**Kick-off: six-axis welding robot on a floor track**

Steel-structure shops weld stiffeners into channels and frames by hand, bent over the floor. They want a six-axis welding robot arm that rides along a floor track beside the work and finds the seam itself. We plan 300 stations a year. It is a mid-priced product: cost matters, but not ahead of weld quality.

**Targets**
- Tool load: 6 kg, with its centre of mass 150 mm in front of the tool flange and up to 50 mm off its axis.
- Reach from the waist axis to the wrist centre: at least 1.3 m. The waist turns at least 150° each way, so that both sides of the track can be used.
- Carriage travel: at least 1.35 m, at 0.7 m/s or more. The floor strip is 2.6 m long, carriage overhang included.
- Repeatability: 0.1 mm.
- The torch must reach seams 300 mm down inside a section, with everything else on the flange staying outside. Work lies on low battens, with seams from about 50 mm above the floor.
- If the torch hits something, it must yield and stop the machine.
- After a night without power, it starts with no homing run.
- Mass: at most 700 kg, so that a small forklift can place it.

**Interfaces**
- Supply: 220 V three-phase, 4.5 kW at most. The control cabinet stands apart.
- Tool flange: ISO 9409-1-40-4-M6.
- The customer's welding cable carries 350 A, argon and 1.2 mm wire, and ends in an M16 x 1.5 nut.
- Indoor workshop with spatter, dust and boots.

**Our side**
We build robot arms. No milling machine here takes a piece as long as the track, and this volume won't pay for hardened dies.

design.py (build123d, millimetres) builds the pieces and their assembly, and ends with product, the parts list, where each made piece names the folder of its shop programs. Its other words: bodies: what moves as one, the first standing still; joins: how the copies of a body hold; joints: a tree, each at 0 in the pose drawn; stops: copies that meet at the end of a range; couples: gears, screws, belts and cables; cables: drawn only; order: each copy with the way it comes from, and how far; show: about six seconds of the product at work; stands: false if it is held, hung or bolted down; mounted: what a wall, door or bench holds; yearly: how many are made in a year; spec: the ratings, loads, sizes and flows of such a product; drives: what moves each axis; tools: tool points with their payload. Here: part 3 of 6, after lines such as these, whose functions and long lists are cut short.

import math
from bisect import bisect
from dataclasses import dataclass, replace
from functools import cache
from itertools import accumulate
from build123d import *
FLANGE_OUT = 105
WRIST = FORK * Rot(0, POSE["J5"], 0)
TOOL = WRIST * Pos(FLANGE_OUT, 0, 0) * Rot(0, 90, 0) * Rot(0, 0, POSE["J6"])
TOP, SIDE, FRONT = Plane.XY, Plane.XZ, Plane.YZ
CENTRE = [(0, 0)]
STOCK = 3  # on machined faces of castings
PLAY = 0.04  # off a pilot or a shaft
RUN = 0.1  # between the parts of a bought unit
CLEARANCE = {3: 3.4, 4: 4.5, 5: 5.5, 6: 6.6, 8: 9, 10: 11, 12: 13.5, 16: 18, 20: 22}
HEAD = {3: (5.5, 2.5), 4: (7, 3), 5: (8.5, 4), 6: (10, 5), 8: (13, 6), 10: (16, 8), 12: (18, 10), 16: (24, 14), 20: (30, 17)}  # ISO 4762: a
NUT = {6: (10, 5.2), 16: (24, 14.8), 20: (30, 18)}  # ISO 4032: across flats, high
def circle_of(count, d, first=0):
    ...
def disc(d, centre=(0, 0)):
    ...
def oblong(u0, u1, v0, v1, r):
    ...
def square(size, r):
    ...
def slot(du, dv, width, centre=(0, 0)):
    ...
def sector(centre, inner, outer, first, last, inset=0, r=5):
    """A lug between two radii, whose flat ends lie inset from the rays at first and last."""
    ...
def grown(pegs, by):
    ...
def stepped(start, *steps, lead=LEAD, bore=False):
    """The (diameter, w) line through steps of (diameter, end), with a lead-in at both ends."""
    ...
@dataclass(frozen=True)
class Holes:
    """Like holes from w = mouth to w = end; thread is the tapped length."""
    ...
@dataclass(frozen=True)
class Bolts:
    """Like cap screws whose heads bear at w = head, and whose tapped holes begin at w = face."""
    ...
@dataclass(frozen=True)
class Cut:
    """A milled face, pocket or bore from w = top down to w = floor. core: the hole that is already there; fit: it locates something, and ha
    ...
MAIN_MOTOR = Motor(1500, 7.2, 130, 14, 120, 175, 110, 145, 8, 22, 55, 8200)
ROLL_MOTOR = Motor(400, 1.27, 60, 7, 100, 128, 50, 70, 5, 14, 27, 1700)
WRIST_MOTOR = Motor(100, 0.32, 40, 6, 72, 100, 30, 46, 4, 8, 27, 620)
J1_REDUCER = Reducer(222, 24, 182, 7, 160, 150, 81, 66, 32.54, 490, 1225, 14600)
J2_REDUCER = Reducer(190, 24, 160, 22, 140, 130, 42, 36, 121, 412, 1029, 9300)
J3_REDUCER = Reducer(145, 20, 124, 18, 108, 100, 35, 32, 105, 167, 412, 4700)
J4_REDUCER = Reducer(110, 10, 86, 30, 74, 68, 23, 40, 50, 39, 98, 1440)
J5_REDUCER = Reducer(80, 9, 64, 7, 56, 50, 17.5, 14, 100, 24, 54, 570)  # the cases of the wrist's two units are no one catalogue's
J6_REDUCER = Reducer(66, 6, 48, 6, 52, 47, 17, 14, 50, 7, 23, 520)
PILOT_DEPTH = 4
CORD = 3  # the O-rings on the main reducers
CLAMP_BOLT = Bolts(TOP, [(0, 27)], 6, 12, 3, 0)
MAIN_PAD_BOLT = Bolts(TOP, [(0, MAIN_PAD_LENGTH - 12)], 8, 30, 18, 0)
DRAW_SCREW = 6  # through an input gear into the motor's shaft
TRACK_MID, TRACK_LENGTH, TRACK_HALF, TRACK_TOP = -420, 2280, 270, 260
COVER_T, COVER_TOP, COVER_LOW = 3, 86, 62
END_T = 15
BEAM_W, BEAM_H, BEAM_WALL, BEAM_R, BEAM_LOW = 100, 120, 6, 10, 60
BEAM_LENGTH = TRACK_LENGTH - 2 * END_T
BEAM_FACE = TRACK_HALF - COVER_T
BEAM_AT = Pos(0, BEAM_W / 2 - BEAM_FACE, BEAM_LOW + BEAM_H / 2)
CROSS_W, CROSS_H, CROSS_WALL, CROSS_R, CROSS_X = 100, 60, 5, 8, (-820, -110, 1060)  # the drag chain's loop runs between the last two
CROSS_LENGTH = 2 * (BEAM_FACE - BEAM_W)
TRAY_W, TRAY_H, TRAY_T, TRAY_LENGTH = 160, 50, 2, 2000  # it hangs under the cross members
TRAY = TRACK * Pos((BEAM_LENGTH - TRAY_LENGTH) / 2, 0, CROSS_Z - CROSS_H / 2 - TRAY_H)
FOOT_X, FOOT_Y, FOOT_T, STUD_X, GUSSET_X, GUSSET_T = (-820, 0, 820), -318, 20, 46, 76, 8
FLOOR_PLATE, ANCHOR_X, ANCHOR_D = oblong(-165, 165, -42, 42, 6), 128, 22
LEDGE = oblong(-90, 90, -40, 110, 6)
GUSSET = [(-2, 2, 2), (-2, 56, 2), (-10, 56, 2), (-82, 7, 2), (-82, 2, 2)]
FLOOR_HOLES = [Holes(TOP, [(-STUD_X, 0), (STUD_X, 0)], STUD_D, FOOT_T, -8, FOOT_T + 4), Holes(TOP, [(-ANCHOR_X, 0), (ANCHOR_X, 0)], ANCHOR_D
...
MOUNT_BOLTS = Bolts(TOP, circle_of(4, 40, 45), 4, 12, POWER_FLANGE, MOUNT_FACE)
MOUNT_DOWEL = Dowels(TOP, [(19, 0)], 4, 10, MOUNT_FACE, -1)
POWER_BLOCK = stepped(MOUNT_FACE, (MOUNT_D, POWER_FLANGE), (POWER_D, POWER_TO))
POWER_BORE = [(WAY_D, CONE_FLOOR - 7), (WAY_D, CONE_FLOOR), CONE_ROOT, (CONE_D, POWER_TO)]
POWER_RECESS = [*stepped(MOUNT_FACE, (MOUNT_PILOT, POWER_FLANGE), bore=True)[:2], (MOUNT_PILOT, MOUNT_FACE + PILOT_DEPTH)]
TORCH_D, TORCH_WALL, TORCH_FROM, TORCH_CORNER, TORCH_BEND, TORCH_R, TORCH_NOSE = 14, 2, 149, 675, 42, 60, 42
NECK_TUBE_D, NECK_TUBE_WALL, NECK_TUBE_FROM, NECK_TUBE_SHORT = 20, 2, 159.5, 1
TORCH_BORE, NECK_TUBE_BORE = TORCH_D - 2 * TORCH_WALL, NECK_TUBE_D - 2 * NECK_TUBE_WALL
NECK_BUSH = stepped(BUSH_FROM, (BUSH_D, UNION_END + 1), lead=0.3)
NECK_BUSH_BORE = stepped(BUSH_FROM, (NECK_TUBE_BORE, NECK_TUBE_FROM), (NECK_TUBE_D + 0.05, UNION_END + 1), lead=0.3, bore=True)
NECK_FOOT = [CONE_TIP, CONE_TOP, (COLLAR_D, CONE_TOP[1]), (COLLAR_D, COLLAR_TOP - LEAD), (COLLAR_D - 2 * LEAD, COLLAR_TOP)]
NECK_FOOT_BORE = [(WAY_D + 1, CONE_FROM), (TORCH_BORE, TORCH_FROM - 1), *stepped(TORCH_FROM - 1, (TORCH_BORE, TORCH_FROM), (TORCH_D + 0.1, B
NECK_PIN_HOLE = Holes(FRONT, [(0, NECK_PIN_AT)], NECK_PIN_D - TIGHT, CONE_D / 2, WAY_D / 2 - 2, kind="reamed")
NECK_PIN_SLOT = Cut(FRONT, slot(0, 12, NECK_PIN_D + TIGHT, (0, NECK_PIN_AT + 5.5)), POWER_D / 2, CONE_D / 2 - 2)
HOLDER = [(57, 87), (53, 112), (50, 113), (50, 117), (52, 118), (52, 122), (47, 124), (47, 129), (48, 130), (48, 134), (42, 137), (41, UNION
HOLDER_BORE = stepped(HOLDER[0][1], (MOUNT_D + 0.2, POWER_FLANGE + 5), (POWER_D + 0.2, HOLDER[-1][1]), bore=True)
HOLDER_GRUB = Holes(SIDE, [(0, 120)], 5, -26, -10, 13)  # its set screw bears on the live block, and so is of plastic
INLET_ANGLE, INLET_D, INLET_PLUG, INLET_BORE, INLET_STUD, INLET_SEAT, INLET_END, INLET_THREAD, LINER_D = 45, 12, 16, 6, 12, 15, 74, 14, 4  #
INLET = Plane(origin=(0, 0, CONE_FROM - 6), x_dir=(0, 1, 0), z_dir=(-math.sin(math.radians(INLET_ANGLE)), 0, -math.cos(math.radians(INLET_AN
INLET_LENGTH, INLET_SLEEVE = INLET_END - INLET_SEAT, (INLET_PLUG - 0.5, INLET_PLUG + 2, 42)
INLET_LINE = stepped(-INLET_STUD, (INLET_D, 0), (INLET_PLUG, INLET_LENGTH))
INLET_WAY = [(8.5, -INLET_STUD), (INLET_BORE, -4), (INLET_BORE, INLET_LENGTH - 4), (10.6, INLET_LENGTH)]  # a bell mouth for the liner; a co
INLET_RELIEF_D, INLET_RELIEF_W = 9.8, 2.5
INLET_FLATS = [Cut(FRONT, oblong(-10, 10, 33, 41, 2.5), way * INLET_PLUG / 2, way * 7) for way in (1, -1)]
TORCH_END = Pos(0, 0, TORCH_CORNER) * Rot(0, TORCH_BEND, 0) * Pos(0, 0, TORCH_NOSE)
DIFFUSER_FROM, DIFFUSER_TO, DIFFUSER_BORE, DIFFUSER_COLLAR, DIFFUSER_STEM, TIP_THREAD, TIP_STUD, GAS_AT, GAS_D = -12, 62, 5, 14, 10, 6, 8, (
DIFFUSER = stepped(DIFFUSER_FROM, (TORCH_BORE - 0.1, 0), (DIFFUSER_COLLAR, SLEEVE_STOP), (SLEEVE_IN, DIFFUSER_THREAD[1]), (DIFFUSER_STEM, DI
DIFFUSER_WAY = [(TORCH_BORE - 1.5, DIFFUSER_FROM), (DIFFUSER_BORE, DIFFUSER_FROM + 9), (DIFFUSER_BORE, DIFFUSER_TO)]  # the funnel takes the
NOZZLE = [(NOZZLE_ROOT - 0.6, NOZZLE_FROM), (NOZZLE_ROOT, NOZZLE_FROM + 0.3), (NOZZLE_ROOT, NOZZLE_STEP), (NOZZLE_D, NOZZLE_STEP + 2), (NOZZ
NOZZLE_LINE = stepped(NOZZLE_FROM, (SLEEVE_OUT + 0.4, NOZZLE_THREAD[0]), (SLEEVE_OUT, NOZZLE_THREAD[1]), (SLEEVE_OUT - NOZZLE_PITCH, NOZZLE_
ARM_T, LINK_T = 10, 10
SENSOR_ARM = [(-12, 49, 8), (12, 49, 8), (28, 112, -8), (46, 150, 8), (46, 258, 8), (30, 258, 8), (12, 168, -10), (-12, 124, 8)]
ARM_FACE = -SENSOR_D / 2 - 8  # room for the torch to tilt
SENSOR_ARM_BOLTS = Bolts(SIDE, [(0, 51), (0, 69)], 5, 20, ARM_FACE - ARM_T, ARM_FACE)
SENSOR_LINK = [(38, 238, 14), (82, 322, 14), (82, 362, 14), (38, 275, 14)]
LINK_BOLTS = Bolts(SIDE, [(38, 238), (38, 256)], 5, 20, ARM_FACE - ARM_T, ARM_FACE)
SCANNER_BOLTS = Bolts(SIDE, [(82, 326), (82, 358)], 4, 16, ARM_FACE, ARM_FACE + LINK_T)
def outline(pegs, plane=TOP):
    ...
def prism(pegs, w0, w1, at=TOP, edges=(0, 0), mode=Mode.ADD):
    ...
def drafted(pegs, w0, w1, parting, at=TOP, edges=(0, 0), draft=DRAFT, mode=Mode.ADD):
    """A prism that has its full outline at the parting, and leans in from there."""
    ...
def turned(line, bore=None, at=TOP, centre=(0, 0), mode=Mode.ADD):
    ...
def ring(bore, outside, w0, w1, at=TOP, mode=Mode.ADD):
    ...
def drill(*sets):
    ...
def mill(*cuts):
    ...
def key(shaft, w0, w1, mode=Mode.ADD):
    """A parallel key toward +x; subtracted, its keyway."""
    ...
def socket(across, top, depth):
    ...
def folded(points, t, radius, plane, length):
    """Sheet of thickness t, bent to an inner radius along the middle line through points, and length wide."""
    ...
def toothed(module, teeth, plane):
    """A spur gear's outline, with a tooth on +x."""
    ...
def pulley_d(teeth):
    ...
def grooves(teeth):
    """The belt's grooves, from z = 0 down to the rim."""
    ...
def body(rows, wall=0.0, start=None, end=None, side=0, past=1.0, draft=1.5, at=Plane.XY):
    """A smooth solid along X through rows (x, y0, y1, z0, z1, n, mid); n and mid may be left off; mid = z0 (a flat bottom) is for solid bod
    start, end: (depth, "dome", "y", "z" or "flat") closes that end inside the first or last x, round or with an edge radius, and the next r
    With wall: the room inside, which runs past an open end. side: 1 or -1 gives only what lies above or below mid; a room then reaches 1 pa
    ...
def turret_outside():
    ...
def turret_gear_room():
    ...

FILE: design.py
@cache
def turret_cable_room():
    floor = TURRET_CROWN + 2
    with BuildPart() as part:
        prism([(-9, floor + 8, 8), (150, floor + 8, 8), (160, 318, 8), (100, 350, -12), (56, 390, 8), (-9, 366, 8)], COLUMN_FAR + TURRET_WALL, J2_FACE - 3 - TURRET_WALL, SIDE, edges=(5, 5))
        prism([(-80, 312, 7), (10, 312, 7), (10, 372, 7), (-80, 336, 7)], 16 + TURRET_WALL, J2_FACE - 2 - TURRET_WALL, SIDE, edges=(4, 4))
        prism(TURRET_WINDOW, -70, 0, SIDE)  # the motors' leads and the harness leave here
        prism(disc(24, MAIN_PAD_BOLT.points[0]), -24, 0, Plane(J2_STOP.pads[0]), edges=(4, 0), mode=Mode.SUBTRACT)  # a boss for the rear pad's screw
    return part.part


@cache
def turret_pocket():
    with BuildPart() as part:
        prism(FRONT_POCKET, *FRONT_POCKET_W, SIDE, edges=(5, 5))
    return part.part


@cache
def turret_bore():
    with BuildPart() as part:
        prism(disc(J2_REDUCER.spigot - 10, J2_AT), J2_FACE - J2_REDUCER.sunk + 2, J2_FACE + 30, SIDE)
        prism(disc(100, J2_AT), 0, J2_FACE, SIDE)
        prism(disc(J2_SHROUD, J2_AT), J2_FAR - 30, J2_MOTOR_FACE - STOCK, SIDE)
    return part.part


def make_turret():
    with BuildPart() as part:
        add(turret_outside())
        for room in (turret_gear_room(), turret_cable_room(), turret_bore(), turret_pocket()):
            add(room, mode=Mode.SUBTRACT)
        mill(*TURRET_CUTS)
        drill(*TURRET_HOLES, *TURRET_PLUGS, *EYE_SEATS, *EYE_HOLES)
    return part.part


@cache
def arm_outside():
    with BuildPart() as part:
        add(body([(*row, ARM_PARTING) for row in ARM_ROWS], start=(J2_HUB_R, "z"), end=(J3_HUB_R, "z"), at=ALONG_ARM))
        drafted(disc(156), J2_ARM_FACE - PILOT_DEPTH - STOCK, 128, 128, SIDE, draft=3)
        drafted(disc(124, J3_AT), J3_ARM_FACE - PILOT_DEPTH - STOCK, 118, 118, SIDE, draft=3)
        for centre, face in ARM_PADS:
            drafted(slot(PAD_LENGTH, 0, PAD_W + 2, centre), face - 16, PAD_CAST, face - 16, SIDE, draft=2)
            fillet(part.edges(Select.NEW), 3)
        for lug in (sector((0, 0), *J2_STOP.span, *J2_LUG), J3_STOP.block):
            drafted(grown(lug, 1.3), LUG_TIP, -ARM_PARTING, -ARM_PARTING, SIDE, edges=(2, 0))
            fillet(part.edges(Select.NEW), 3)
        for seat in J3_STOP.round_pads(2, 2, 8, 6):
            drafted(seat, J3_STOP.seat - STOCK, -ARM_PARTING, -ARM_PARTING, SIDE)
    return part.part


@cache
def arm_room():
    with BuildPart() as part:
        add(body([(*row, ARM_PARTING) for row in ARM_ROWS], ARM_WALL, start=(J2_HUB_R, "z"), end=(J3_HUB_R, "z"), at=ALONG_ARM))
        prism(square(500, 10), *ARM_HOLLOW, mode=Mode.INTERSECT)
        drafted(grown(J2_POCKET, 2), J2_FLOOR, 210, 210, SIDE, edges=(6, 0))
        drafted(grown(J3_POCKET, 2), J3_FLOOR, 190, 190, SIDE, edges=(6, 0))
        prism(oblong(-66, -16, -171, -130, 14), 95, 150, edges=(0, 0))
        prism(oblong(-62, -8, -155, -115, 14), 400, 455, edges=(0, 0))
    return part.part


def make_lower_arm():
    with BuildPart() as part:
        add(arm_outside())
        add(arm_room(), mode=Mode.SUBTRACT)
        mill(*ARM_CUTS)
        drill(*ARM_HOLES, ARM_TIES)
    return part.part


@cache
def belt_case():
    with BuildPart() as part:
        prism(BELT_CASE, J4_BACK - 8, BELT_CASE_FRONT + 5, FRONT)
        for way in (1, -1):
            split(bisect_by=Plane((J4_BACK - 5.8, 0, 0), z_dir=(1, way * 0.02, 0)))
            split(bisect_by=Plane((BELT_CASE_FRONT + 3, 0, 0), z_dir=(-1, way * 0.02, 0)))
    return part.part


@cache
def elbow_outside():
    with BuildPart() as part:
        drafted(WEB, WEB_IN, J3_FACE - 1, 0, SIDE, edges=(0, 7))
        drafted(disc(2 * J3_R), WEB_IN - 6, J3_FACE + STOCK, 0, SIDE, edges=(4, 0))
        drafted(disc(2 * J3_NECK_R), J3_MOTOR_FACE - STOCK, WEB_IN, 0, SIDE)
        fillet(part.edges(Select.NEW), 4)
        drafted(ELBOW_BODY, -40, WEB_IN + 6, 0, SIDE, edges=(12, 10))
        turned([(2 * J4_R - 8, 110), (2 * J4_R, 150), (2 * J4_R + 2, 190), (2 * SEAM_R - 2, 218), (2 * SEAM_R, 226), (2 * SEAM_R, J4_FACE + 2), (60, J4_FACE + 4.5)], at=FRONT, centre=J4_AT)
        add(belt_case())
        drafted(sector((0, 0), J3_STOP.span[0] + 1, J3_STOP.span[1] + 1, *J3_LUG), WEB_IN + 8, J3_STOP.seat - 5, 0, SIDE, edges=(0, 2))
        drafted(J3_EAR, WEB_IN, J3_FACE - 1, 0, SIDE)
        drafted(slot(32, 0, 19, SIDE_PAD), WEB_IN + 8, SIDE_PAD_FACE + STOCK, 0, SIDE)
        fillet(part.edges(Select.NEW), 3)
        for x in ELBOW_PADS_X:
            drafted(oblong(x - PAD_W / 2, x + PAD_W / 2, ELBOW_TOP - 16, ELBOW_PAD_TOP + 4.5, 4), -32, 32, 0, SIDE, edges=(3, 3))
            fillet(part.edges(Select.NEW), 4)
    return part.part


@cache
def elbow_room():
    with BuildPart() as part:
        prism(disc(96, J4_AT), BELT_CASE_FRONT + 4, J4_FACE - 22, FRONT, edges=(8, 6))
        prism([(122, 48, 9), (190, 80, 9), (170, 160, 9), (122, 160, 9)], -30, WEB_IN - 4, SIDE, edges=(7, 7))
        prism([(81, 19, 7), (184, 66, 7), (126, 46, 7)], -28, WEB_IN - 6, SIDE, edges=(5, 5))
        prism(disc(78, J4_AT), J4_FACE - 30, J4_FACE + 35, FRONT)
        prism(disc(42, J4_AT), J4_BACK, 130, FRONT)
        prism(grown(BELT_ROOM, -STOCK), J4_BACK - 30, BELT_FLOOR - STOCK, FRONT)
    return part.part


@cache
def elbow_bore():
    with BuildPart() as part:
        prism(disc(J3_REDUCER.spigot - 10), J3_FACE - J3_REDUCER.sunk + 2, J3_FACE + 30, SIDE)
        prism(disc(62), 0, J3_FACE, SIDE)
    return part.part


def make_elbow():
    with BuildPart() as part:
        add(elbow_outside())
        for room in (elbow_room(), elbow_bore()):
            add(room, mode=Mode.SUBTRACT)
        mill(*ELBOW_CUTS)
        drill(*ELBOW_HOLES, *ELBOW_PLUGS, ELBOW_ZERO, CLAMP_BOLT.on(ELBOW_CLAMP).tapped())
    return part.part


def flared(before, curve, after):
    """A solid about x whose outline runs straight through before, smoothly through curve and straight through after."""
    edges = [*Wire.make_polygon([*before, curve[0]], close=False).edges(), Edge.make_spline([Vector(point) for point in curve]), *Wire.make_polygon([curve[-1], *after, before[0]], close=False).edges()]
    return Solid.revolve(Face(Wire(edges)), 360, Axis.X)


@cache
def neck_outside():
    back, front, flange = NECK_FROM - STOCK, NECK_TO + PILOT_DEPTH + STOCK, NECK_FLANGE_D / 2 + STOCK
    with BuildPart() as part:
        add(flared([(back - 2, 0), (back - 2, SEAM_R), (NECK_FROM + 12, SEAM_R)], NECK_FLARE[:-1] + [(NECK_FLARE[-1][0] - 4, NECK_FLARE[-1][1])],
                   [(NECK_TO - NECK_FLANGE_T - 2, flange), (NECK_TO + 2, flange), (NECK_TO + 3, NECK_SPIGOT / 2 + 3), (front + 1, NECK_SPIGOT / 2 + 2), (front + 1, 0)]))
        for way in (1, -1):
            split(bisect_by=Plane((back - 1, 0, 0), z_dir=(1, 0, way * 0.022)))
            split(bisect_by=Plane((front, 0, 0), z_dir=(-1, 0, way * 0.022)))
    return part.part


@cache
def neck_room():
    skirt, wall = NECK_SKIRT / 2 - STOCK, NECK_SEAT + 13
    return flared([(NECK_FROM - 30, 0), (NECK_FROM - 30, skirt), (NECK_SEAT - 9, skirt), (NECK_SEAT - 6, skirt - 3), (NECK_SEAT - 6, NECK_HOLE / 2), (wall, NECK_HOLE / 2), (wall, NECK_ROOM[0][1] - 3)], NECK_ROOM, [(NECK_TO + 35, NECK_ROOM[-1][1]), (NECK_TO + 35, 0)])


def make_neck():
    with BuildPart() as part:
        add(neck_outside())
        add(neck_room(), mode=Mode.SUBTRACT)
        turned([(140, NECK_FROM - 6), (140, NECK_FROM), *NECK_REAR], at=FRONT, mode=Mode.SUBTRACT)
        relief = NECK_BOLTS.head - RELIEF_W
        turned([(110, relief), (110, NECK_TO + 10)], [(NECK_WAIST, relief), (NECK_WAIST, NECK_BOLTS.head), (NECK_FLANGE_D, NECK_BOLTS.head), *NECK_FRONT[2:], (0, NECK_TO + PILOT_DEPTH), (0, NECK_TO + 10)], FRONT, mode=Mode.SUBTRACT)
        prism(disc(NECK_LAND), J4_FACE + J4_OUTPUT_BOLTS.head, J4_FACE + J4_OUTPUT_BOLTS.head + RELIEF_W, FRONT, mode=Mode.SUBTRACT)
        drill(*NECK_HOLES)
    return part.part


@cache
def fork_outside():
    with BuildPart() as part:
        drafted(grown(FORK_OUTLINE, 1.3), -FORK_HALF - STOCK, FORK_HALF + STOCK, 0, SIDE)
        rows = [(FORK_BACK - 5.5, -48, 48, -48, 48, 2), (FORK_BACK + 12, -48.5, 48.5, -48.5, 48.5, 2.1), (FORK_BACK + 30, -52, 52, -50, 50, 2.8), (FORK_BACK + 62, -51, 51, -52, 52, 4)]
        add(body(rows, at=Plane(origin=(0, 0, 0), x_dir=(1, 0, 0), z_dir=(0, -1, 0))))
        for way in (1, -1):
            split(bisect_by=Plane((FORK_BACK - 4.5, 0, 0), z_dir=(1, way * 0.022, 0)))
    return part.part


@cache
def fork_room():
    with BuildPart() as part:
        prism(oblong(GAP_ROOT, 80, -GAP_HALF, GAP_HALF, 8), -75, 75)
        prism(disc(56), -RECESS_FLOOR - 6, RECESS_FLOOR + 6, SIDE)
        prism(MOTOR_WINDOW, -RECESS_FLOOR - 6, RECESS_FLOOR + 6, SIDE)
        prism([(-94, 35, 9), (-160, 35, 9), (-182, 22, 9), (-182, -22, 9), (-160, -35, 9), (-94, -35, 9)], -27, 27, SIDE, edges=(5, 5))
        prism(disc(54), FORK_BACK - 35, -170, FRONT)
        for way in (1, -1):
            prism(grown(RECESS, -STOCK), way * (RECESS_FLOOR + STOCK), way * (FORK_HALF + 25), SIDE)
    return part.part


def make_fork():
    with BuildPart() as part:
        add(fork_outside())
        add(fork_room(), mode=Mode.SUBTRACT)
        mill(*FORK_CUTS)
        drill(*FORK_HOLES)
    return part.part


@cache
def cover_outside():
    with BuildPart() as part:
        loft([outline(grown(FORK_OUTLINE, by), TOP.offset(w)) for by, w in ((0.1, -2), (-0.3, COVER_SKIRT), (-COVER_BEVEL, COVER_H))], ruled=True)
        fillet(part.faces().sort_by(Axis.Z)[-1].edges(), 5)
        fillet(part.edges().filter_by_position(Axis.Z, COVER_SKIRT - 0.1, COVER_SKIRT + 0.1), 8)
    return part.part


@cache
def cover_room():
    with BuildPart() as part:
        loft([outline(grown(RECESS, by), TOP.offset(w)) for by, w in ((0.3, -3), (0, COVER_SKIRT - 1), (-7, COVER_H - COVER_WALL))], ruled=True)
        fillet(part.faces().sort_by(Axis.Z)[-1].edges(), 3)
    return part.part


def make_side_cover():
    with BuildPart() as part:
        add(cover_outside())
        add(cover_room(), mode=Mode.SUBTRACT)
        split(bisect_by=TOP)
        drill(SIDE_COVER_BOLTS.sunk(COVER_H - SIDE_COVER_BOLTS.head), SIDE_COVER_BOLTS.cleared())
    return part.part


@cache
def wrist_outside():
    with BuildPart() as part:
        drafted([(0, 0, 36), (WRIST_FACE - 14, -27, 8), (WRIST_FACE - 14, 27, 8)], -WRIST_HALF - STOCK, WRIST_HALF + STOCK, 0, SIDE)
        drafted(oblong(WRIST_FACE - 12, WRIST_FACE + 4, -38, 38, 4), -WRIST_HALF - STOCK, WRIST_HALF + STOCK, 0, SIDE)
    return part.part


@cache
def wrist_room():
    with BuildPart() as part:
        prism([(0, 0, 27), (43, -16, 10), (43, 16, 10)], WRIST_FLOOR, 19, SIDE, edges=(4, 4))
        prism(disc(30), 0, WRIST_HALF + 25, SIDE)
        prism(disc(J6_SLEEVE_CORE), 40, WRIST_FACE, FRONT)
        prism(disc(40), J6_SLEEVE_STOP + STOCK, WRIST_FACE + 30, FRONT)
    return part.part


def make_wrist_housing():
    with BuildPart() as part:
        add(wrist_outside())
        add(wrist_room(), mode=Mode.SUBTRACT)
        mill(*WRIST_CUTS)
        drill(*WRIST_HOLES, *WRIST_PLUGS)
    return part.part


# ---------------------------------------------------------------- track and carriage
def tube(w, h, wall, r, length, at):
    prism(oblong(-w / 2, w / 2, -h / 2, h / 2, r), -length / 2, length / 2, at)
    prism(oblong(wall - w / 2, w / 2 - wall, wall - h / 2, h / 2 - wall, r - wall), -length / 2, length / 2, at, mode=Mode.SUBTRACT)


def plate(pegs, t, windows=(), low=0):
    prism(pegs, low, low + t)
    for window in windows:
        prism(window, low, low + t, mode=Mode.SUBTRACT)


def openings(bolts, play=0):
    return [slot(play, 0, CLEARANCE[bolts.d], point) if play else disc(CLEARANCE[bolts.d], point) for point in bolts.points]


def make_beam():
    with BuildPart() as part:
        tube(BEAM_W, BEAM_H, BEAM_WALL, BEAM_R, BEAM_LENGTH, FRONT)
        drill(*BEAM_HOLES)
    return part.part


def make_cross_member():
    with BuildPart() as part:
        tube(CROSS_W, CROSS_H, CROSS_WALL, CROSS_R, CROSS_LENGTH, SIDE)
    return part.part

def make_end_plate():
    with BuildPart() as part:
        plate(END_PLATE, END_T, [END_WINDOW])
        drill(*END_HOLES)
    return part.part


def make_rail_seat():
    with BuildPart() as part:
        Box(SEAT_LENGTH, SEAT_W, SEAT_T, align=(Align.CENTER, Align.CENTER, Align.MAX))
        with Locations((0, SEAT_RIB[0])):
            Box(SEAT_LENGTH, SEAT_RIB[1] - SEAT_RIB[0], SHOULDER, align=(Align.CENTER, Align.MIN, Align.MIN))
        drill(*SEAT_HOLES)
    return part.part


def make_seat_grout():
    with BuildPart() as part:
        with Locations((0, BEAM_AT.position.Y - SEAT_Y, -SEAT_T)):
            Box(SEAT_LENGTH, BEAM_W - 2 * BEAM_R, GROUT_T, align=(Align.CENTER, Align.CENTER, Align.MAX))
        drill(SEAT_BOLTS.cleared())
    return part.part


TRAY_FOLD = [(way * (TRAY_W - TRAY_T) / 2, z) for way, z in ((-1, TRAY_H), (-1, TRAY_T / 2), (1, TRAY_T / 2), (1, TRAY_H))]
TRAY_HOLES = Holes(Plane(TRAY.inverse() * CHAIN_ENDS[0]), CHAIN_BOLTS.points, CLINCH_SHANK, 0, -TRAY_T - 1)
COVER_FOLD = [(COVER_T / 2 - TRACK_HALF, COVER_LOW), (COVER_T / 2 - TRACK_HALF, TRACK_TOP - COVER_T / 2), (COVER_TOP - TRACK_HALF, TRACK_TOP - COVER_T / 2)]
COVER_SLOTS = [slot(0, 110, GUSSET_T + 14, (x + way * GUSSET_X, COVER_LOW)) for x in FOOT_X for way in (-1, 1)]
CAM_FOLD = [(-CAM_T / 2, CAM_H / 2), (-CAM_T / 2, -CAM_H / 2), (-CAM_OUT, -CAM_H / 2)]
CAM_AT = Pos(CAM_X, -TRACK_HALF, CAM_Z)
DOG_FOLD = [(DOG_ROOT, DOG_T / 2), (LONG_DOG[1], DOG_T / 2), (LONG_DOG[1], -DOG_DROP)]
POINTER = oblong(-DOG_W / 2, DOG_W / 2, SHORT_DOG[1], DOG_ROOT, 3)
BRACKET_FOLD = [(BRACKET_Y + BRACKET_FOOT, J1_MOTOR_FACE + BRACKET_T / 2), (BRACKET_Y, J1_MOTOR_FACE + BRACKET_T / 2), (BRACKET_Y, BRACKET_TOP), (BRACKET_Y + BRACKET_LIP, BRACKET_TOP)]
RIB = oblong(0, RIB_OUT, 0, POST_H, 2)


def make_cable_tray():
    with BuildPart() as part:
        folded(TRAY_FOLD, TRAY_T, TRAY_T, FRONT, TRAY_LENGTH)
        drill(TRAY_HOLES)
    return part.part


def cover_openings(start, end):
    """The slots and the holes that fall in one cover."""
    return [pegs for pegs in COVER_SLOTS if start < pegs[0][0] < end], [replace(COVER_BOLTS, points=[point for point in COVER_BOLTS.points + CAM_BOLTS.points if start < point[0] < end]).cleared()]


def track_cover(start, end):
    slots, holes = cover_openings(start, end)
    with BuildPart() as part:
        folded(COVER_FOLD, COVER_T, COVER_T + 1, FRONT.offset((start + end) / 2), end - start)
        for pegs in slots:
            prism(pegs, BEAM_FACE, TRACK_HALF, SIDE, mode=Mode.SUBTRACT)
        drill(*holes)
    return part.part


def make_track_cover():
    return track_cover(*COVER_SPANS[0])


def make_short_track_cover():
    return track_cover(*COVER_SPANS[1])


def make_limit_cam():
    with BuildPart() as part:
        folded(CAM_FOLD, CAM_T, CAM_T, FRONT, CAM_LENGTH)
        drill(CAM_BOLTS.on(CAM_AT.inverse()).cleared())
    return part.part


def make_floor_plate():
    with BuildPart() as part:
        plate(FLOOR_PLATE, FOOT_T)
        drill(*FLOOR_HOLES)
    return part.part


def make_foot():
    with BuildPart() as part:
        plate(LEDGE, FOOT_T)
        drill(*LEDGE_HOLES)
    return part.part


def make_gusset():
    with BuildPart() as part:
        plate(GUSSET, GUSSET_T)
    return part.part


def make_shoe():
    with BuildPart() as part:
        with BuildSketch(FRONT):
            Polygon((-BLOCK_W / 2, 0), (BLOCK_W / 2, 0), (BLOCK_W / 2, -SHOULDER), (SHOE_RISER[1], -SHOULDER), (SHOE_RISER[1], SHOE_H), (SHOE_RISER[0], SHOE_H), (SHOE_RISER[0], SHOE_T), (-BLOCK_W / 2, SHOE_T), align=None)
        extrude(amount=SHOE_HALF, both=True)
        drill(*SHOE_HOLES)
    return part.part


def make_striker():
    with BuildPart() as part:
        Box(STRIKER_SIZE, STRIKER_SIZE, STRIKER_H, align=(Align.CENTER, Align.CENTER, Align.MAX))
        drill(STRIKER_BOLTS.tapped())
    return part.part


def make_zero_block():
    with BuildPart() as part:
        with Locations((TRACK_ZERO[0], RACK_BACK, SEAT_TOP)):
            Box(ZERO_BLOCK_LENGTH, ZERO_BLOCK_W, ZERO_BLOCK_H, align=(Align.CENTER, Align.MIN, Align.MIN))
        drill(*ZERO_BLOCK_HOLES)
    return part.part


def make_carriage():
    with BuildPart() as part:
        plate(CARRIAGE, CARRIAGE_T, CARRIAGE_WINDOWS, CARRIAGE_LOW)
        drill(*CARRIAGE_HOLES)
    return part.part


def make_drive_plate():
    with BuildPart() as part:
        plate(DRIVE_PLATE, DRIVE_T, low=-DRIVE_T)
        mill(*DRIVE_CUTS)
        drill(GEARBOX_BOLTS.cleared(), MESH_BOLTS.tapped())
    return part.part


def make_pinion_guard():
    with BuildPart() as part:
        turned(CUP)
        turned(CUP_BORE, mode=Mode.SUBTRACT)
        mill(CUP_MOUTH)
        drill(*CUP_GRUBS)
    return part.part


def make_limit_dog():
    with BuildPart() as part:
        folded(DOG_FOLD, DOG_T, DOG_T + 1, FRONT, DOG_W)
        drill(DOG_BOLTS.cleared())
    return part.part


def make_zero_pointer():
    with BuildPart() as part:
        plate(POINTER, DOG_T, openings(DOG_BOLTS))
    return part.part


def make_pedestal_sole():
    with BuildPart() as part:
        plate(square(SOLE_SIZE, 20), SOLE_T, [disc(POST_VENT)], CARRIAGE_TOP)
        drill(SOLE_BOLTS.cleared(), SOLE_HOLES, SOLE_HOLDS)
    return part.part


def make_pedestal_post():
    with BuildPart() as part:
        tube(POST_SIZE, POST_SIZE, POST_WALL, POST_R, POST_H, TOP)
    return part.part


def make_pedestal_rib():
    with BuildPart() as part:
        plate(RIB, RIB_T)
    return part.part


def make_pedestal_cap():
    with BuildPart() as part:
        plate(LOBED, CAP_T, [disc(POST_VENT)], CAP_LOW)
        mill(*CAP_CUTS)
        drill(CAP_HOLDS, BASE_BOLTS.tapped(CAP_T), BASE_DOWELS.tight())
    return part.part


# ---------------------------------------------------------------- base and turret
PANEL_WINDOWS = [[(u + place.position.Y, v + place.position.Z, r) for u, v, r in window] for window, place in zip(SOCKET_WINDOWS, SOCKETS)]
STANDOFFS = [(u, v + BOARD_Z) for u, v in BOARD_BOLTS.points]
GEAR_BLANK = stepped(GEAR_LOW, (J1_MODULE * (J1_GEAR_TEETH + 2), GEAR_LOW + GEAR_W), lead=0)
GEAR_BORE_LINE = stepped(GEAR_LOW, (GEAR_BORE, GEAR_BOLTS.head), (140, GEAR_LOW + GEAR_W), bore=True)
PINION_BLANK = stepped(0, (J1_MODULE * (J1_PINION_TEETH + 2), PINION_W), (PINION_HUB, PINION_LENGTH), lead=0)
PINION_BORE = stepped(0, (MAIN_MOTOR.shaft, PINION_LENGTH), bore=True)
PINION_HOLE = Holes(SIDE, [(0, PINION_GRUB)], 6, PINION_HUB / 2, 4, 10)
PINION_AT = Pos(*J1_MOTOR_AT, GEAR_LOW - 2) * Rot(0, 0, J1_MOTOR_ANGLE)  # a gap faces the wheel's tooth
GEAR_AT = Rot(0, 0, J1_MOTOR_ANGLE)


def make_connector_plate():
    with BuildPart() as part:
        prism(PANEL, BOX_BACK - PANEL_T, BOX_BACK, FRONT)
        for window in [*PANEL_WINDOWS, *openings(PANEL_BOLTS), *(disc(STANDOFF_D, point) for point in STANDOFFS)]:
            prism(window, BOX_BACK - PANEL_T, BOX_BACK, FRONT, mode=Mode.SUBTRACT)
        drill(*PANEL_HOLES)
    return part.part


def make_battery_board():
    with BuildPart() as part:
        plate(oblong(-BOARD_L / 2, BOARD_L / 2, -BOARD_W / 2, BOARD_W / 2, 2), BOARD_T, [*(disc(3.2, point) for point in BOARD_BOLTS.points), *(disc(PEG_D, point) for point in CELL_PEGS)])
    return part.part


def make_j1_cable_tube():
    with BuildPart() as part:
        turned(J1_TUBE, stepped(J1_TUBE[0][1], (J1_TUBE_BORE, J1_TUBE_TOP), lead=1, bore=True))
    return part.part


def make_centre_gear():
    with BuildPart() as part:
        extrude(toothed(J1_MODULE, J1_GEAR_TEETH, TOP.offset(GEAR_LOW)), GEAR_W, dir=(0, 0, 1))
        turned(GEAR_BORE_LINE, mode=Mode.SUBTRACT)
        drill(GEAR_BOLTS.cleared())
    return part.part


def make_j1_pinion():
    with BuildPart() as part:
        extrude(toothed(J1_MODULE, J1_PINION_TEETH, TOP), PINION_W, dir=(0, 0, 1))
        prism(disc(PINION_HUB), PINION_W, PINION_LENGTH)
        turned(PINION_BORE, mode=Mode.SUBTRACT)
        key(MAIN_MOTOR.shaft, 0, PINION_LENGTH, Mode.SUBTRACT)
        drill(PINION_HOLE)
    return part.part


def make_stop_block():
    with BuildPart() as part:
        with Locations((STOP_X, 0, J1_FACE)):
            Box(STOP_W, STOP_LENGTH, STOP_T, align=(Align.CENTER, Align.CENTER, Align.MAX))
            Box(STOP_W, STOP_W, STOP_DROP, align=(Align.CENTER, Align.CENTER, Align.MAX))
        drill(STOP_BOLTS.cleared(), STOP_DOWEL.tight())
    return part.part


def make_stop_lever():
    with BuildPart() as part:
        plate(LEVER, LEVER_T, low=LEVER_SEAT)
        drill(LEVER_HOLE)
    return part.part


def make_conduit_bracket():
    with BuildPart() as part:
        folded(BRACKET_FOLD, BRACKET_T, BRACKET_T, FRONT.offset(BRACKET_X), BRACKET_W)
        drill(BRACKET_BOLTS.cleared(), BRACKET_ACCESS, *(Holes(Plane(gland), CENTRE, GLAND_D + 0.5, 1, -BRACKET_T - 1, kind="flat") for gland in GLANDS))
    return part.part


# ---------------------------------------------------------------- belt drives and wrist
PULLEY_LENGTH = PULLEY_FACE + PULLEY_RIM + PULLEY_HUB
J4_HUB_END = J4_BELT_AT - J4_BEARING_AT
J4_PULLEY_BORE = stepped(J4_HUB_END, (J4_BEARING[0] + PLAY, J4_BELT_AT - J4_SHAFT_END), (J4_SHAFT_BORE, J4_BELT_AT - J4_PULLEY_BOLTS.head), (41, 0), lead=0.3, bore=True)
J4_PULLEY_HOLES = J4_PULLEY_BOLTS.on(J4_PULLEYS[1].inverse() * J4_AXIS).cleared()
J4_PLATE_WINDOWS = [disc(ROLL_MOTOR.pilot + 0.2), *openings(ROLL_MOTOR_BOLTS), *openings(J4_PLATE_BOLTS, 5)]
WRIST_PLATE_WINDOWS = [disc(WRIST_MOTOR.pilot + 0.2), *openings(WRIST_MOTOR_BOLTS), *openings(WRIST_PLATE_BOLTS, 3)]
REAR_WINDOW = disc(GUARD_D + 1, J4_AT)
REAR_HOLES = [replace(REAR_BOLTS, at=TOP).cleared(), NOSE_BOLTS.on(Pos(*J4_AT)).tapped(REAR_T)]
GASKET_WINDOWS = [RECESS, *openings(SIDE_COVER_BOLTS)]


def pulley_line(teeth, hub, end, *spigot):
    return stepped(end, (hub, -PULLEY_FACE - PULLEY_RIM), (pulley_d(teeth) + 2 * RIM_HIGH, -PULLEY_FACE), (pulley_d(teeth), 0), *spigot, lead=0.3)


J4_PULLEY = pulley_line(J4_SHAFT_TEETH, J4_BEARING[0] + 4.6, J4_HUB_END)


def keyed_lines(teeth, shaft):
    """Outside and bore. On a motor, the spigot carries a second rim, so that the belt can't walk off."""
    return pulley_line(teeth, shaft + 12, -PULLEY_LENGTH, (shaft + RIM_SPIGOT + RIM_TIGHT, PULLEY_RIM)), stepped(-PULLEY_LENGTH, (shaft, PULLEY_RIM), lead=0.3, bore=True)


def rim_sizes(teeth, shaft):
    return shaft + RIM_SPIGOT, pulley_d(teeth) + 2 * RIM_HIGH, PULLEY_RIM


def pulley_grub(shaft):
    return Holes(SIDE, [(0, PULLEY_HUB / 2 - PULLEY_LENGTH)], 3, shaft / 2 + 6, shaft / 2 - 3, 7.5)


def keyed_pulley(teeth, shaft):
    with BuildPart() as part:
        turned(*keyed_lines(teeth, shaft))
        grooves(teeth)
        key(shaft, -PULLEY_LENGTH, PULLEY_RIM, Mode.SUBTRACT)
        drill(pulley_grub(shaft))
    return part.part


def make_wrist_pulley():
    return keyed_pulley(WRIST_TEETH, WRIST_MOTOR.shaft)


def make_j4_motor_pulley():
    return keyed_pulley(J4_MOTOR_TEETH, ROLL_MOTOR.shaft)


def make_wrist_pulley_rim():
    return make_ring(*rim_sizes(WRIST_TEETH, WRIST_MOTOR.shaft))


def make_j4_pulley_rim():
    return make_ring(*rim_sizes(J4_MOTOR_TEETH, ROLL_MOTOR.shaft))


def make_j4_shaft_pulley():
    with BuildPart() as part:
        turned(J4_PULLEY, J4_PULLEY_BORE)
        grooves(J4_SHAFT_TEETH)
        drill(J4_PULLEY_HOLES)
    return part.part


def make_j4_shaft():
    with BuildPart() as part:
        turned(J4_SHAFT, J4_SHAFT_LINE)
        drill(J4_SHAFT_BOLTS.cleared(), J4_PULLEY_BOLTS.tapped())
    return part.part


def make_j4_motor_plate():
    with BuildPart() as part:
        plate(J4_PLATE, PLATE_T, J4_PLATE_WINDOWS, -PLATE_T)
    return part.part


def make_wrist_motor_plate():
    with BuildPart() as part:
        plate(WRIST_PLATE, PLATE_T, WRIST_PLATE_WINDOWS, -PLATE_T)
    return part.part


def make_elbow_cover():
    with BuildPart() as part:
        plate(BELT_CASE, REAR_T, [REAR_WINDOW], REAR_FACE)
        drill(*REAR_HOLES)
    return part.part


def make_conduit_nose():
    with BuildPart() as part:
        turned(NOSE, NOSE_BORE)
        drill(NOSE_BOLTS.cleared())
    return part.part


def make_j4_cable_tube():
    with BuildPart() as part:
        turned(GUARD, stepped(GUARD_FROM, (GUARD_D - 2 * GUARD_WALL, GUARD_TO), lead=0))
    return part.part


def make_cover_gasket():
    with BuildPart() as part:
        plate(FORK_OUTLINE, GASKET_T, GASKET_WINDOWS, -(GASKET_GAP + GASKET_T) / 2)
    return part.part


def make_trunnion():
    with BuildPart() as part:
        turned(TRUNNION, TRUNNION_BORE)
        ring(TRUNNION_GROOVE_D, TRUNNION_PILOT, TRUNNION_GROOVE_AT, TRUNNION_GROOVE_AT + TRUNNION_GROOVE_W, mode=Mode.SUBTRACT)
        drill(TRUNNION_BOLTS.cleared())
    return part.part


def keyseat(sizes, shaft, at):
    wide, long, deep = sizes
    return Cut(FRONT, slot(0, long - wide, wide, (0, at)), shaft / 2, shaft / 2 - deep)


MITRE_KEYSEATS = [keyseat(GEAR_KEY, MITRE_SHAFT, GEAR_KEY_AT), keyseat(PULLEY_KEY, MITRE_SHAFT, KEY_AT)]
J6_KEYSEATS = [MITRE_KEYSEATS[0], keyseat(GEAR_KEY, WAVE_SHAFT, WAVE_KEY_AT)]


def make_mitre_shaft():
    with BuildPart() as part:
        turned(MITRE_SHAFT_LINE)
        mill(*MITRE_KEYSEATS)
    return part.part


def make_j6_shaft():
    with BuildPart() as part:
        turned(J6_SHAFT_LINE)
        mill(*J6_KEYSEATS)
    return part.part


def make_j6_sleeve():
    with BuildPart() as part:
        turned(J6_SLEEVE, J6_SLEEVE_BORE)
        ring(J6_GROOVE_D, J6_SLEEVE_D, J6_GROOVE_AT, J6_GROOVE_AT + TRUNNION_GROOVE_W, mode=Mode.SUBTRACT)
        drill(J6_SLEEVE_BOLTS.cleared())
    return part.part


def make_tool_flange():
    with BuildPart() as part:
        turned(FLANGE, FLANGE_BORE_LINE)
        drill(*FLANGE_HOLES, J6_ZERO)
    return part.part


# ---------------------------------------------------------------- torch
HOLDER_HOLES = [HOLDER_GRUB, Holes(INLET, CENTRE, INLET_SLEEVE[1] + 1, 54, 10, kind="flat")]
INLET_HOLES = [Holes(INLET, CENTRE, INLET_SLEEVE[1] + 1, 34, INLET_SEAT, kind="flat"), Holes(INLET, CENTRE, INLET_D, INLET_SEAT, -6.2, INLET_SEAT + 3.5)]
MOUNT_HOLES = [Holes(TOP, MOUNT_BOLTS.points, CLEARANCE[MOUNT_BOLTS.d], MOUNT_FACE, POWER_FLANGE + 1), replace(MOUNT_DOWEL.tight(), end=POWER_FLANGE + 1)]
TIP_HOLE = Holes(TOP, CENTRE, TIP_THREAD, DIFFUSER_TO, DIFFUSER_TO - 14, 11)
GAS_HOLES = [Holes(at, [(0, w)], GAS_D, 6, -6) for at, w in zip((SIDE, FRONT), GAS_AT)]
LINK_FACE = ARM_FACE + LINK_T


def make_torch_adapter():
    with BuildPart() as part:
        turned(ADAPTER, ADAPTER_BORE)
        drill(*ADAPTER_HOLES)
    return part.part


def make_torch_holder():
    with BuildPart() as part:
        turned(HOLDER, HOLDER_BORE)
        drill(*HOLDER_HOLES)
    return part.part


def make_power_block():
    with BuildPart() as part:
        turned(POWER_BLOCK)
        turned(POWER_BORE, mode=Mode.SUBTRACT)
        turned(POWER_RECESS, mode=Mode.SUBTRACT)
        mill(NECK_PIN_SLOT)
        drill(*MOUNT_HOLES, *INLET_HOLES)
    return part.part


def make_torch_inlet():
    with BuildPart() as part:
        turned(INLET_LINE, INLET_WAY)
        ring(INLET_RELIEF_D, INLET_PLUG, -INLET_RELIEF_W, 0, mode=Mode.SUBTRACT)
        mill(*INLET_FLATS)
    return part.part

def make_neck_foot():
    with BuildPart() as part:
        turned(NECK_FOOT, NECK_FOOT_BORE)
        drill(NECK_PIN_HOLE)
    return part.part


def make_neck_bush():
    with BuildPart() as part:
        turned(NECK_BUSH, NECK_BUSH_BORE)
    return part.part


def swan_neck(bore, outside, start, short=0):
    with BuildPart() as part:
        with BuildLine() as path:
            FilletPolyline((0, 0, start), (0, 0, TORCH_CORNER), (TORCH_END * Pos(0, 0, -short)).position, radius=TORCH_R)
        with BuildSketch(TOP.offset(start)):
            Circle(outside / 2)
            Circle(bore / 2, mode=Mode.SUBTRACT)
        sweep(path=path.line)
    return part.part


def make_torch_neck():
    return swan_neck(TORCH_BORE, TORCH_D, TORCH_FROM)


def make_neck_tube():
    return swan_neck(NECK_TUBE_BORE, NECK_TUBE_D, NECK_TUBE_FROM, NECK_TUBE_SHORT)


def make_gas_diffuser():
    with BuildPart() as part:
        turned(DIFFUSER, DIFFUSER_WAY)
        drill(TIP_HOLE, *GAS_HOLES)
    return part.part


def make_gas_nozzle():
    with BuildPart() as part:
        turned(NOZZLE, NOZZLE_LINE)
    return part.part


def make_scanner_arm():
    with BuildPart() as part:
        plate(SENSOR_ARM, ARM_T, low=ARM_FACE - ARM_T)
        drill(*(replace(bolts, at=TOP).cleared() for bolts in (SENSOR_ARM_BOLTS, LINK_BOLTS)))
    return part.part


LINK_HOLES = [replace(LINK_BOLTS, at=TOP).tapped(LINK_T), replace(SCANNER_BOLTS, at=TOP).cleared()]


def make_scanner_insulator():
    with BuildPart() as part:
        plate(SENSOR_LINK, LINK_T, low=ARM_FACE)
        drill(*LINK_HOLES)
    return part.part


# ---------------------------------------------------------------- bought parts
@cache
def make_screw(d, length):
    head, across = HEAD[d]
    tip = min(0.12 * d, 0.6)
    with BuildPart() as part:
        turned([(d - 2 * tip, -length), (d, tip - length), (d, 0), (head, 0), (head, 0.9 * d), (head - 0.2 * d, d)])
        socket(across, d, 0.55 * d)
    return part.part


@cache
def make_set_screw(d, length):
    tip = min(0.12 * d, 0.6)
    with BuildPart() as part:
        turned([(d - 2 * tip, -length), (d, tip - length), (d, 0)])
        socket(d / 2, 0, 0.39 * length)
    return part.part


def make_shoulder_screw():
    head, high = PIVOT_HEAD
    with BuildPart() as part:
        turned(stepped(-PIVOT_STUD, (PIVOT_THREAD, 0), (PIVOT_D - PLAY, PIVOT_LENGTH), (head, PIVOT_LENGTH + high)))
        socket(PIVOT_D / 2, PIVOT_LENGTH + high, 0.55 * high)
    return part.part


def hexagon_nut(d, across, high, low=0):
    with BuildSketch(TOP.offset(low)) as face:
        RegularPolygon(across / 2, 6, major_radius=False)
        Circle(d / 2, mode=Mode.SUBTRACT)
    extrude(face.sketch, high)


def make_nut(d):
    with BuildPart() as part:
        hexagon_nut(d, *NUT[d])
    return part.part


def make_rod(d, start, end):
    with BuildPart() as part:
        turned(stepped(start, (d, end)))
    return part.part


def make_dowel(pins):
    return make_rod(pins.d, 0, pins.length)


def make_ring(bore, outside, width):
    with BuildPart() as part:
        ring(bore, outside, 0, width)
    return part.part


def make_bearing_ring(sizes, outer):
    bore, outside, width = sizes
    between = bore + 3.5 if bore < 10 else bore + 0.4 * (outside - bore)
    return make_ring(between + RUN, outside, width) if outer else make_ring(bore, between, width)


def o_ring_bore(unit):
    return unit.spigot - 2 * CORD + 1


def make_o_ring(bore, cord=CORD):
    with BuildPart() as part:
        Torus((bore + cord) / 2, cord / 2)
    return part.part


def make_earth_lug():
    with BuildPart() as part:
        plate([(0, 0, 6), (LUG_LENGTH / 2 + 1, 0, 2)], LUG_T, openings(LUG_BOLT))
        prism(disc(LUG_BARREL, (0, LUG_BARREL / 2 + 0.2)), LUG_LENGTH / 2, LUG_LENGTH, FRONT)
    return part.part


def make_harness_clamp():
    ends = HARNESS_BOLTS.face, HARNESS_BOLTS.head
    with BuildPart() as part:
        prism(HARNESS_BLOCK, *ends, FRONT)
        for d, y, _ in WAIST_WAYS:
            prism(disc(d, (y, SOCKET_Z)), *ends, FRONT, mode=Mode.SUBTRACT)
        drill(HARNESS_BOLTS.cleared())
    return part.part


SPACER_HOLE = replace(HARNESS_BOLTS, at=TOP, points=CENTRE, head=SPACER_LENGTH + HARNESS_GRIP, face=SPACER_LENGTH).tapped()


def make_harness_spacer():
    with BuildPart() as part:
        with BuildSketch():
            RegularPolygon(SPACER_FLATS / 2, 6, major_radius=False)
        extrude(amount=SPACER_LENGTH)
        turned(stepped(-PANEL_T, (HARNESS_BOLTS.d, 1)))
        drill(SPACER_HOLE)
    return part.part


def make_lip_seal(shaft, outside, width):
    wall, back = (outside - shaft) / 4, 0.75 * width
    with BuildPart() as part:
        turned([(outside, 0), (outside, width)], [(outside - wall, 0), (outside - wall, back), (shaft + wall, back), (shaft + 0.75 * wall, width / 8), (shaft - 0.4, width / 8), (shaft - 0.4, width / 3), (shaft + wall / 4, width)])
    return part.part


def rotor_line(motor, gap=0):
    return stepped(-motor.reach, (motor.shaft - 0.02 + gap, motor.thick + 6 - gap), (motor.flange / 2 + gap, motor.body * 0.6 + gap), lead=0 if gap else 0.3)


def motor_plugs(motor):
    """Where the power and the encoder lead leave the motor, on its -x side."""
    out = motor.flange / 2 + (26 if motor.flange > 60 else 0)
    return [(-out, 0, motor.body - 0.16 * motor.flange), (-out, 0, (motor.body + motor.length) / 2 + 0.08 * motor.flange)]


def make_stator(motor, tapped=None):
    size = motor.flange
    corner = max((size / math.sqrt(2) - motor.circle / 2 - 1.1 * motor.screw - 1) / (math.sqrt(2) - 1), 4)
    brake = motor.body + 0.4 * (motor.length - motor.body)
    with BuildPart() as part:
        prism(square(size, corner), 0, motor.body)
        for point in motor.holes:
            prism(disc(HEAD[motor.screw][0] + 0.11 * size, [1.04 * value for value in point]), motor.thick, motor.body, mode=Mode.SUBTRACT)
        if size > 60:
            with PolarLocations(size / 2, 4), GridLocations(1, 0.11 * size, 1, 5), Locations((0, 0, motor.body / 2)):
                Box(4, 0.04 * size, motor.body - 2 * motor.thick - 8, mode=Mode.SUBTRACT)  # cooling grooves
            for (out, _, z), d in zip(motor_plugs(motor), (0.22 * size, 0.17 * size)):
                prism(disc(d, (0, z)), out, -0.3 * size, FRONT)
        prism(disc(0.94 * size), motor.body, brake, edges=(0, 0.03 * size))
        prism(disc(0.72 * size), brake, motor.length, edges=(0, 0.05 * size))
        if size > 60:
            for point in circle_of(4, 0.81 * size, 45):
                prism(disc(0.055 * size, point), brake, brake + 0.025 * size, edges=(0, 0.5))  # the cap's screws
        turned(stepped(-motor.pilot_high, (motor.pilot - PLAY, 1)))
        turned(rotor_line(motor, RUN), mode=Mode.SUBTRACT)
        drill(Holes(TOP, tapped.points, motor.screw, 0, motor.thick, kind="flat") if tapped else Holes(TOP, motor.holes, CLEARANCE[motor.screw], 0, motor.thick, kind="flat"))
    return part.part


def draw_bolt(motor):
    return Bolts(TOP, CENTRE, DRAW_SCREW, 25, -motor.reach - 15, -motor.reach)


def make_rotor(motor):
    with BuildPart() as part:
        turned(rotor_line(motor))
        key(motor.shaft, 1 - motor.reach, -0.45 * motor.reach)
        if motor.shaft > 14:
            drill(draw_bolt(motor).tapped())
    return part.part


def race_line(unit, gap, back):
    """The output's outside, with the shoulder that its main bearings hold."""
    return [(unit.race - 8 + gap, back), (unit.race - 8 + gap, back + 3 - gap), (unit.race + gap, back + 3 - gap), (unit.race + gap, unit.face - 10 + gap), (unit.output - PLAY + gap, unit.face - 10 + gap), (unit.output - PLAY + gap, unit.face)]


def make_reducer_case(unit, bolts, sealed=True):
    with BuildPart() as part:
        turned(stepped(-unit.sunk, (unit.spigot - PLAY, 0), (unit.flange, unit.thick), (unit.spigot, unit.face - PILOT_DEPTH - 3)))
        turned(race_line(unit, RUN, -unit.sunk), mode=Mode.SUBTRACT)
        if unit == J1_REDUCER:
            turned([(170, -12), (170, -6)], [(92 + RUN, -12), (92 + RUN, -9 - RUN), (160, -9 - RUN), (160, -6)])  # it holds the input's bearing
        if sealed:
            ring(unit.spigot - 1.6 * CORD, unit.flange, -unit.sunk / 2 - 2, -unit.sunk / 2 + 2, mode=Mode.SUBTRACT)
        drill(bolts.cleared())
    return part.part


def make_reducer_output(unit, bolts):
    with BuildPart() as part:
        turned(race_line(unit, 0, -unit.sunk))
        prism(disc(unit.bore), -unit.sunk, unit.face - 4 * (unit in (J2_REDUCER, J3_REDUCER)), mode=Mode.SUBTRACT)
        drill(bolts.tapped())
    return part.part


def make_input_gear(unit, motor):
    """It sits on the motor's shaft; its teeth are inside the reducer."""
    bolt = draw_bolt(motor)
    with BuildPart() as part:
        turned(stepped(bolt.head, (unit.bore - 2, -8)))
        prism(disc(motor.shaft), -motor.reach, 0, mode=Mode.SUBTRACT)
        key(motor.shaft, -motor.reach, 0, Mode.SUBTRACT)
        drill(bolt.cleared())
    return part.part


def make_j1_input():
    with BuildPart() as part:
        turned(stepped(190, (J1_REDUCER.bore - RUN, J1_FACE + J1_REDUCER.sunk + RUN), (100, J1_FACE + 9), (92, GEAR_LOW), (GEAR_BORE - PLAY, GEAR_LOW + 5)), stepped(190, (J1_TUBE_D + 6, GEAR_LOW + 5), lead=0))
        drill(GEAR_BOLTS.tapped())
    return part.part


def make_j4_input():
    with BuildPart() as part:
        turned(stepped(J4_SHAFT_FLANGE - 3, (J4_SHAFT_PILOT - PLAY, J4_SHAFT_FLANGE), (64, J4_FACE - J4_REDUCER.sunk - RUN), (J4_REDUCER.bore - RUN, J4_FACE + 15)), stepped(J4_SHAFT_FLANGE - 3, (J4_SHAFT_BORE, J4_FACE + 15), lead=0))
        drill(J4_SHAFT_BOLTS.tapped())
    return part.part


def flat_race(unit, gap, back, front):
    return stepped(back - gap, (unit.race + gap, front + gap), (unit.output - PLAY + gap, unit.face), lead=0)


def wave_line(unit, gap, start, back):
    """The input shaft and its wave generator, which begins at back."""
    return stepped(start, (MITRE_SHAFT - 0.02 + gap, back - 2 - gap), (unit.bore + 6 + gap, back - RUN + gap), (unit.bore - RUN + gap, back + 4), lead=0)


def make_j5_case():
    unit = J5_REDUCER
    with BuildPart() as part:
        turned(stepped(-unit.thick, (unit.flange, 0), (unit.spigot - PLAY, unit.sunk)))
        turned(flat_race(unit, RUN, -2, 4), mode=Mode.SUBTRACT)
        turned(wave_line(unit, RUN, -unit.thick, -2), mode=Mode.SUBTRACT)
        prism(disc(26), -unit.thick, 1.5 - unit.thick, mode=Mode.SUBTRACT)
        drill(J5_CASE_BOLTS.cleared())
    return part.part


def make_j5_output():
    with BuildPart() as part:
        turned(flat_race(J5_REDUCER, 0, -2, 4))
        prism(disc(J5_REDUCER.bore), -2, 3, mode=Mode.SUBTRACT)
        drill(J5_OUTPUT_BOLTS.tapped())
    return part.part


def make_j5_input():
    with BuildPart() as part:
        turned(wave_line(J5_REDUCER, 0, -WRIST_MOTOR.reach, -2))
        key(MITRE_SHAFT, 1 - WRIST_MOTOR.reach, -12)
    return part.part


def hub_keyway(shaft, w0, w1):
    with Locations((0, 0, w0)):
        Box(shaft / 2 + GEAR_KEY[0] / 2, GEAR_KEY[0], w1 - w0, align=(Align.MIN, Align.CENTER, Align.MIN), mode=Mode.SUBTRACT)


def wave_hub(gap):
    return stepped(-J6_REDUCER.sunk, (14 + gap, -gap), (J6_REDUCER.bore + 6 + gap, 2 - RUN + gap), (J6_REDUCER.bore - RUN + gap, 6), lead=0)


def make_j6_case():
    unit = J6_REDUCER
    with BuildPart() as part:
        prism(square(unit.flange, 6), 0, unit.thick)
        turned(stepped(-unit.sunk, (unit.spigot - PLAY, 0), (J6_COLLAR, FLANGE_OUT - WRIST_FACE - 2)))
        turned(flat_race(unit, RUN, 2, 9), mode=Mode.SUBTRACT)
        prism(disc(FLANGE_D + 1), unit.face - 2.5, FLANGE_OUT, mode=Mode.SUBTRACT)
        turned(wave_hub(RUN), mode=Mode.SUBTRACT)
        drill(J6_CASE_BOLTS.cleared(), replace(J6_ZERO, at=Plane(Pos(0, 0, FLANGE_OUT - WRIST_FACE) * J6_ZERO.at.location), mouth=J6_COLLAR / 2, end=FLANGE_D / 2))  # the zero hole is reamed to order
    return part.part


J6_FLANGE = J6_SEAT.inverse() * WRIST.inverse() * TOOL
J6_OUTPUT_HOLES = FLANGE_BOLTS.on(J6_FLANGE).tapped()


def make_j6_output():
    with BuildPart() as part:
        turned(flat_race(J6_REDUCER, 0, 2, 9))
        prism(disc(J6_REDUCER.bore), 2, 7, mode=Mode.SUBTRACT)
        drill(J6_OUTPUT_HOLES, J6_DOWEL.on(J6_FLANGE).free())
    return part.part


def make_j6_input():
    with BuildPart() as part:
        turned(wave_hub(0), stepped(-J6_REDUCER.sunk, (WAVE_SHAFT, 6), lead=0.3, bore=True))
        hub_keyway(WAVE_SHAFT, -J6_REDUCER.sunk, 6)
    return part.part
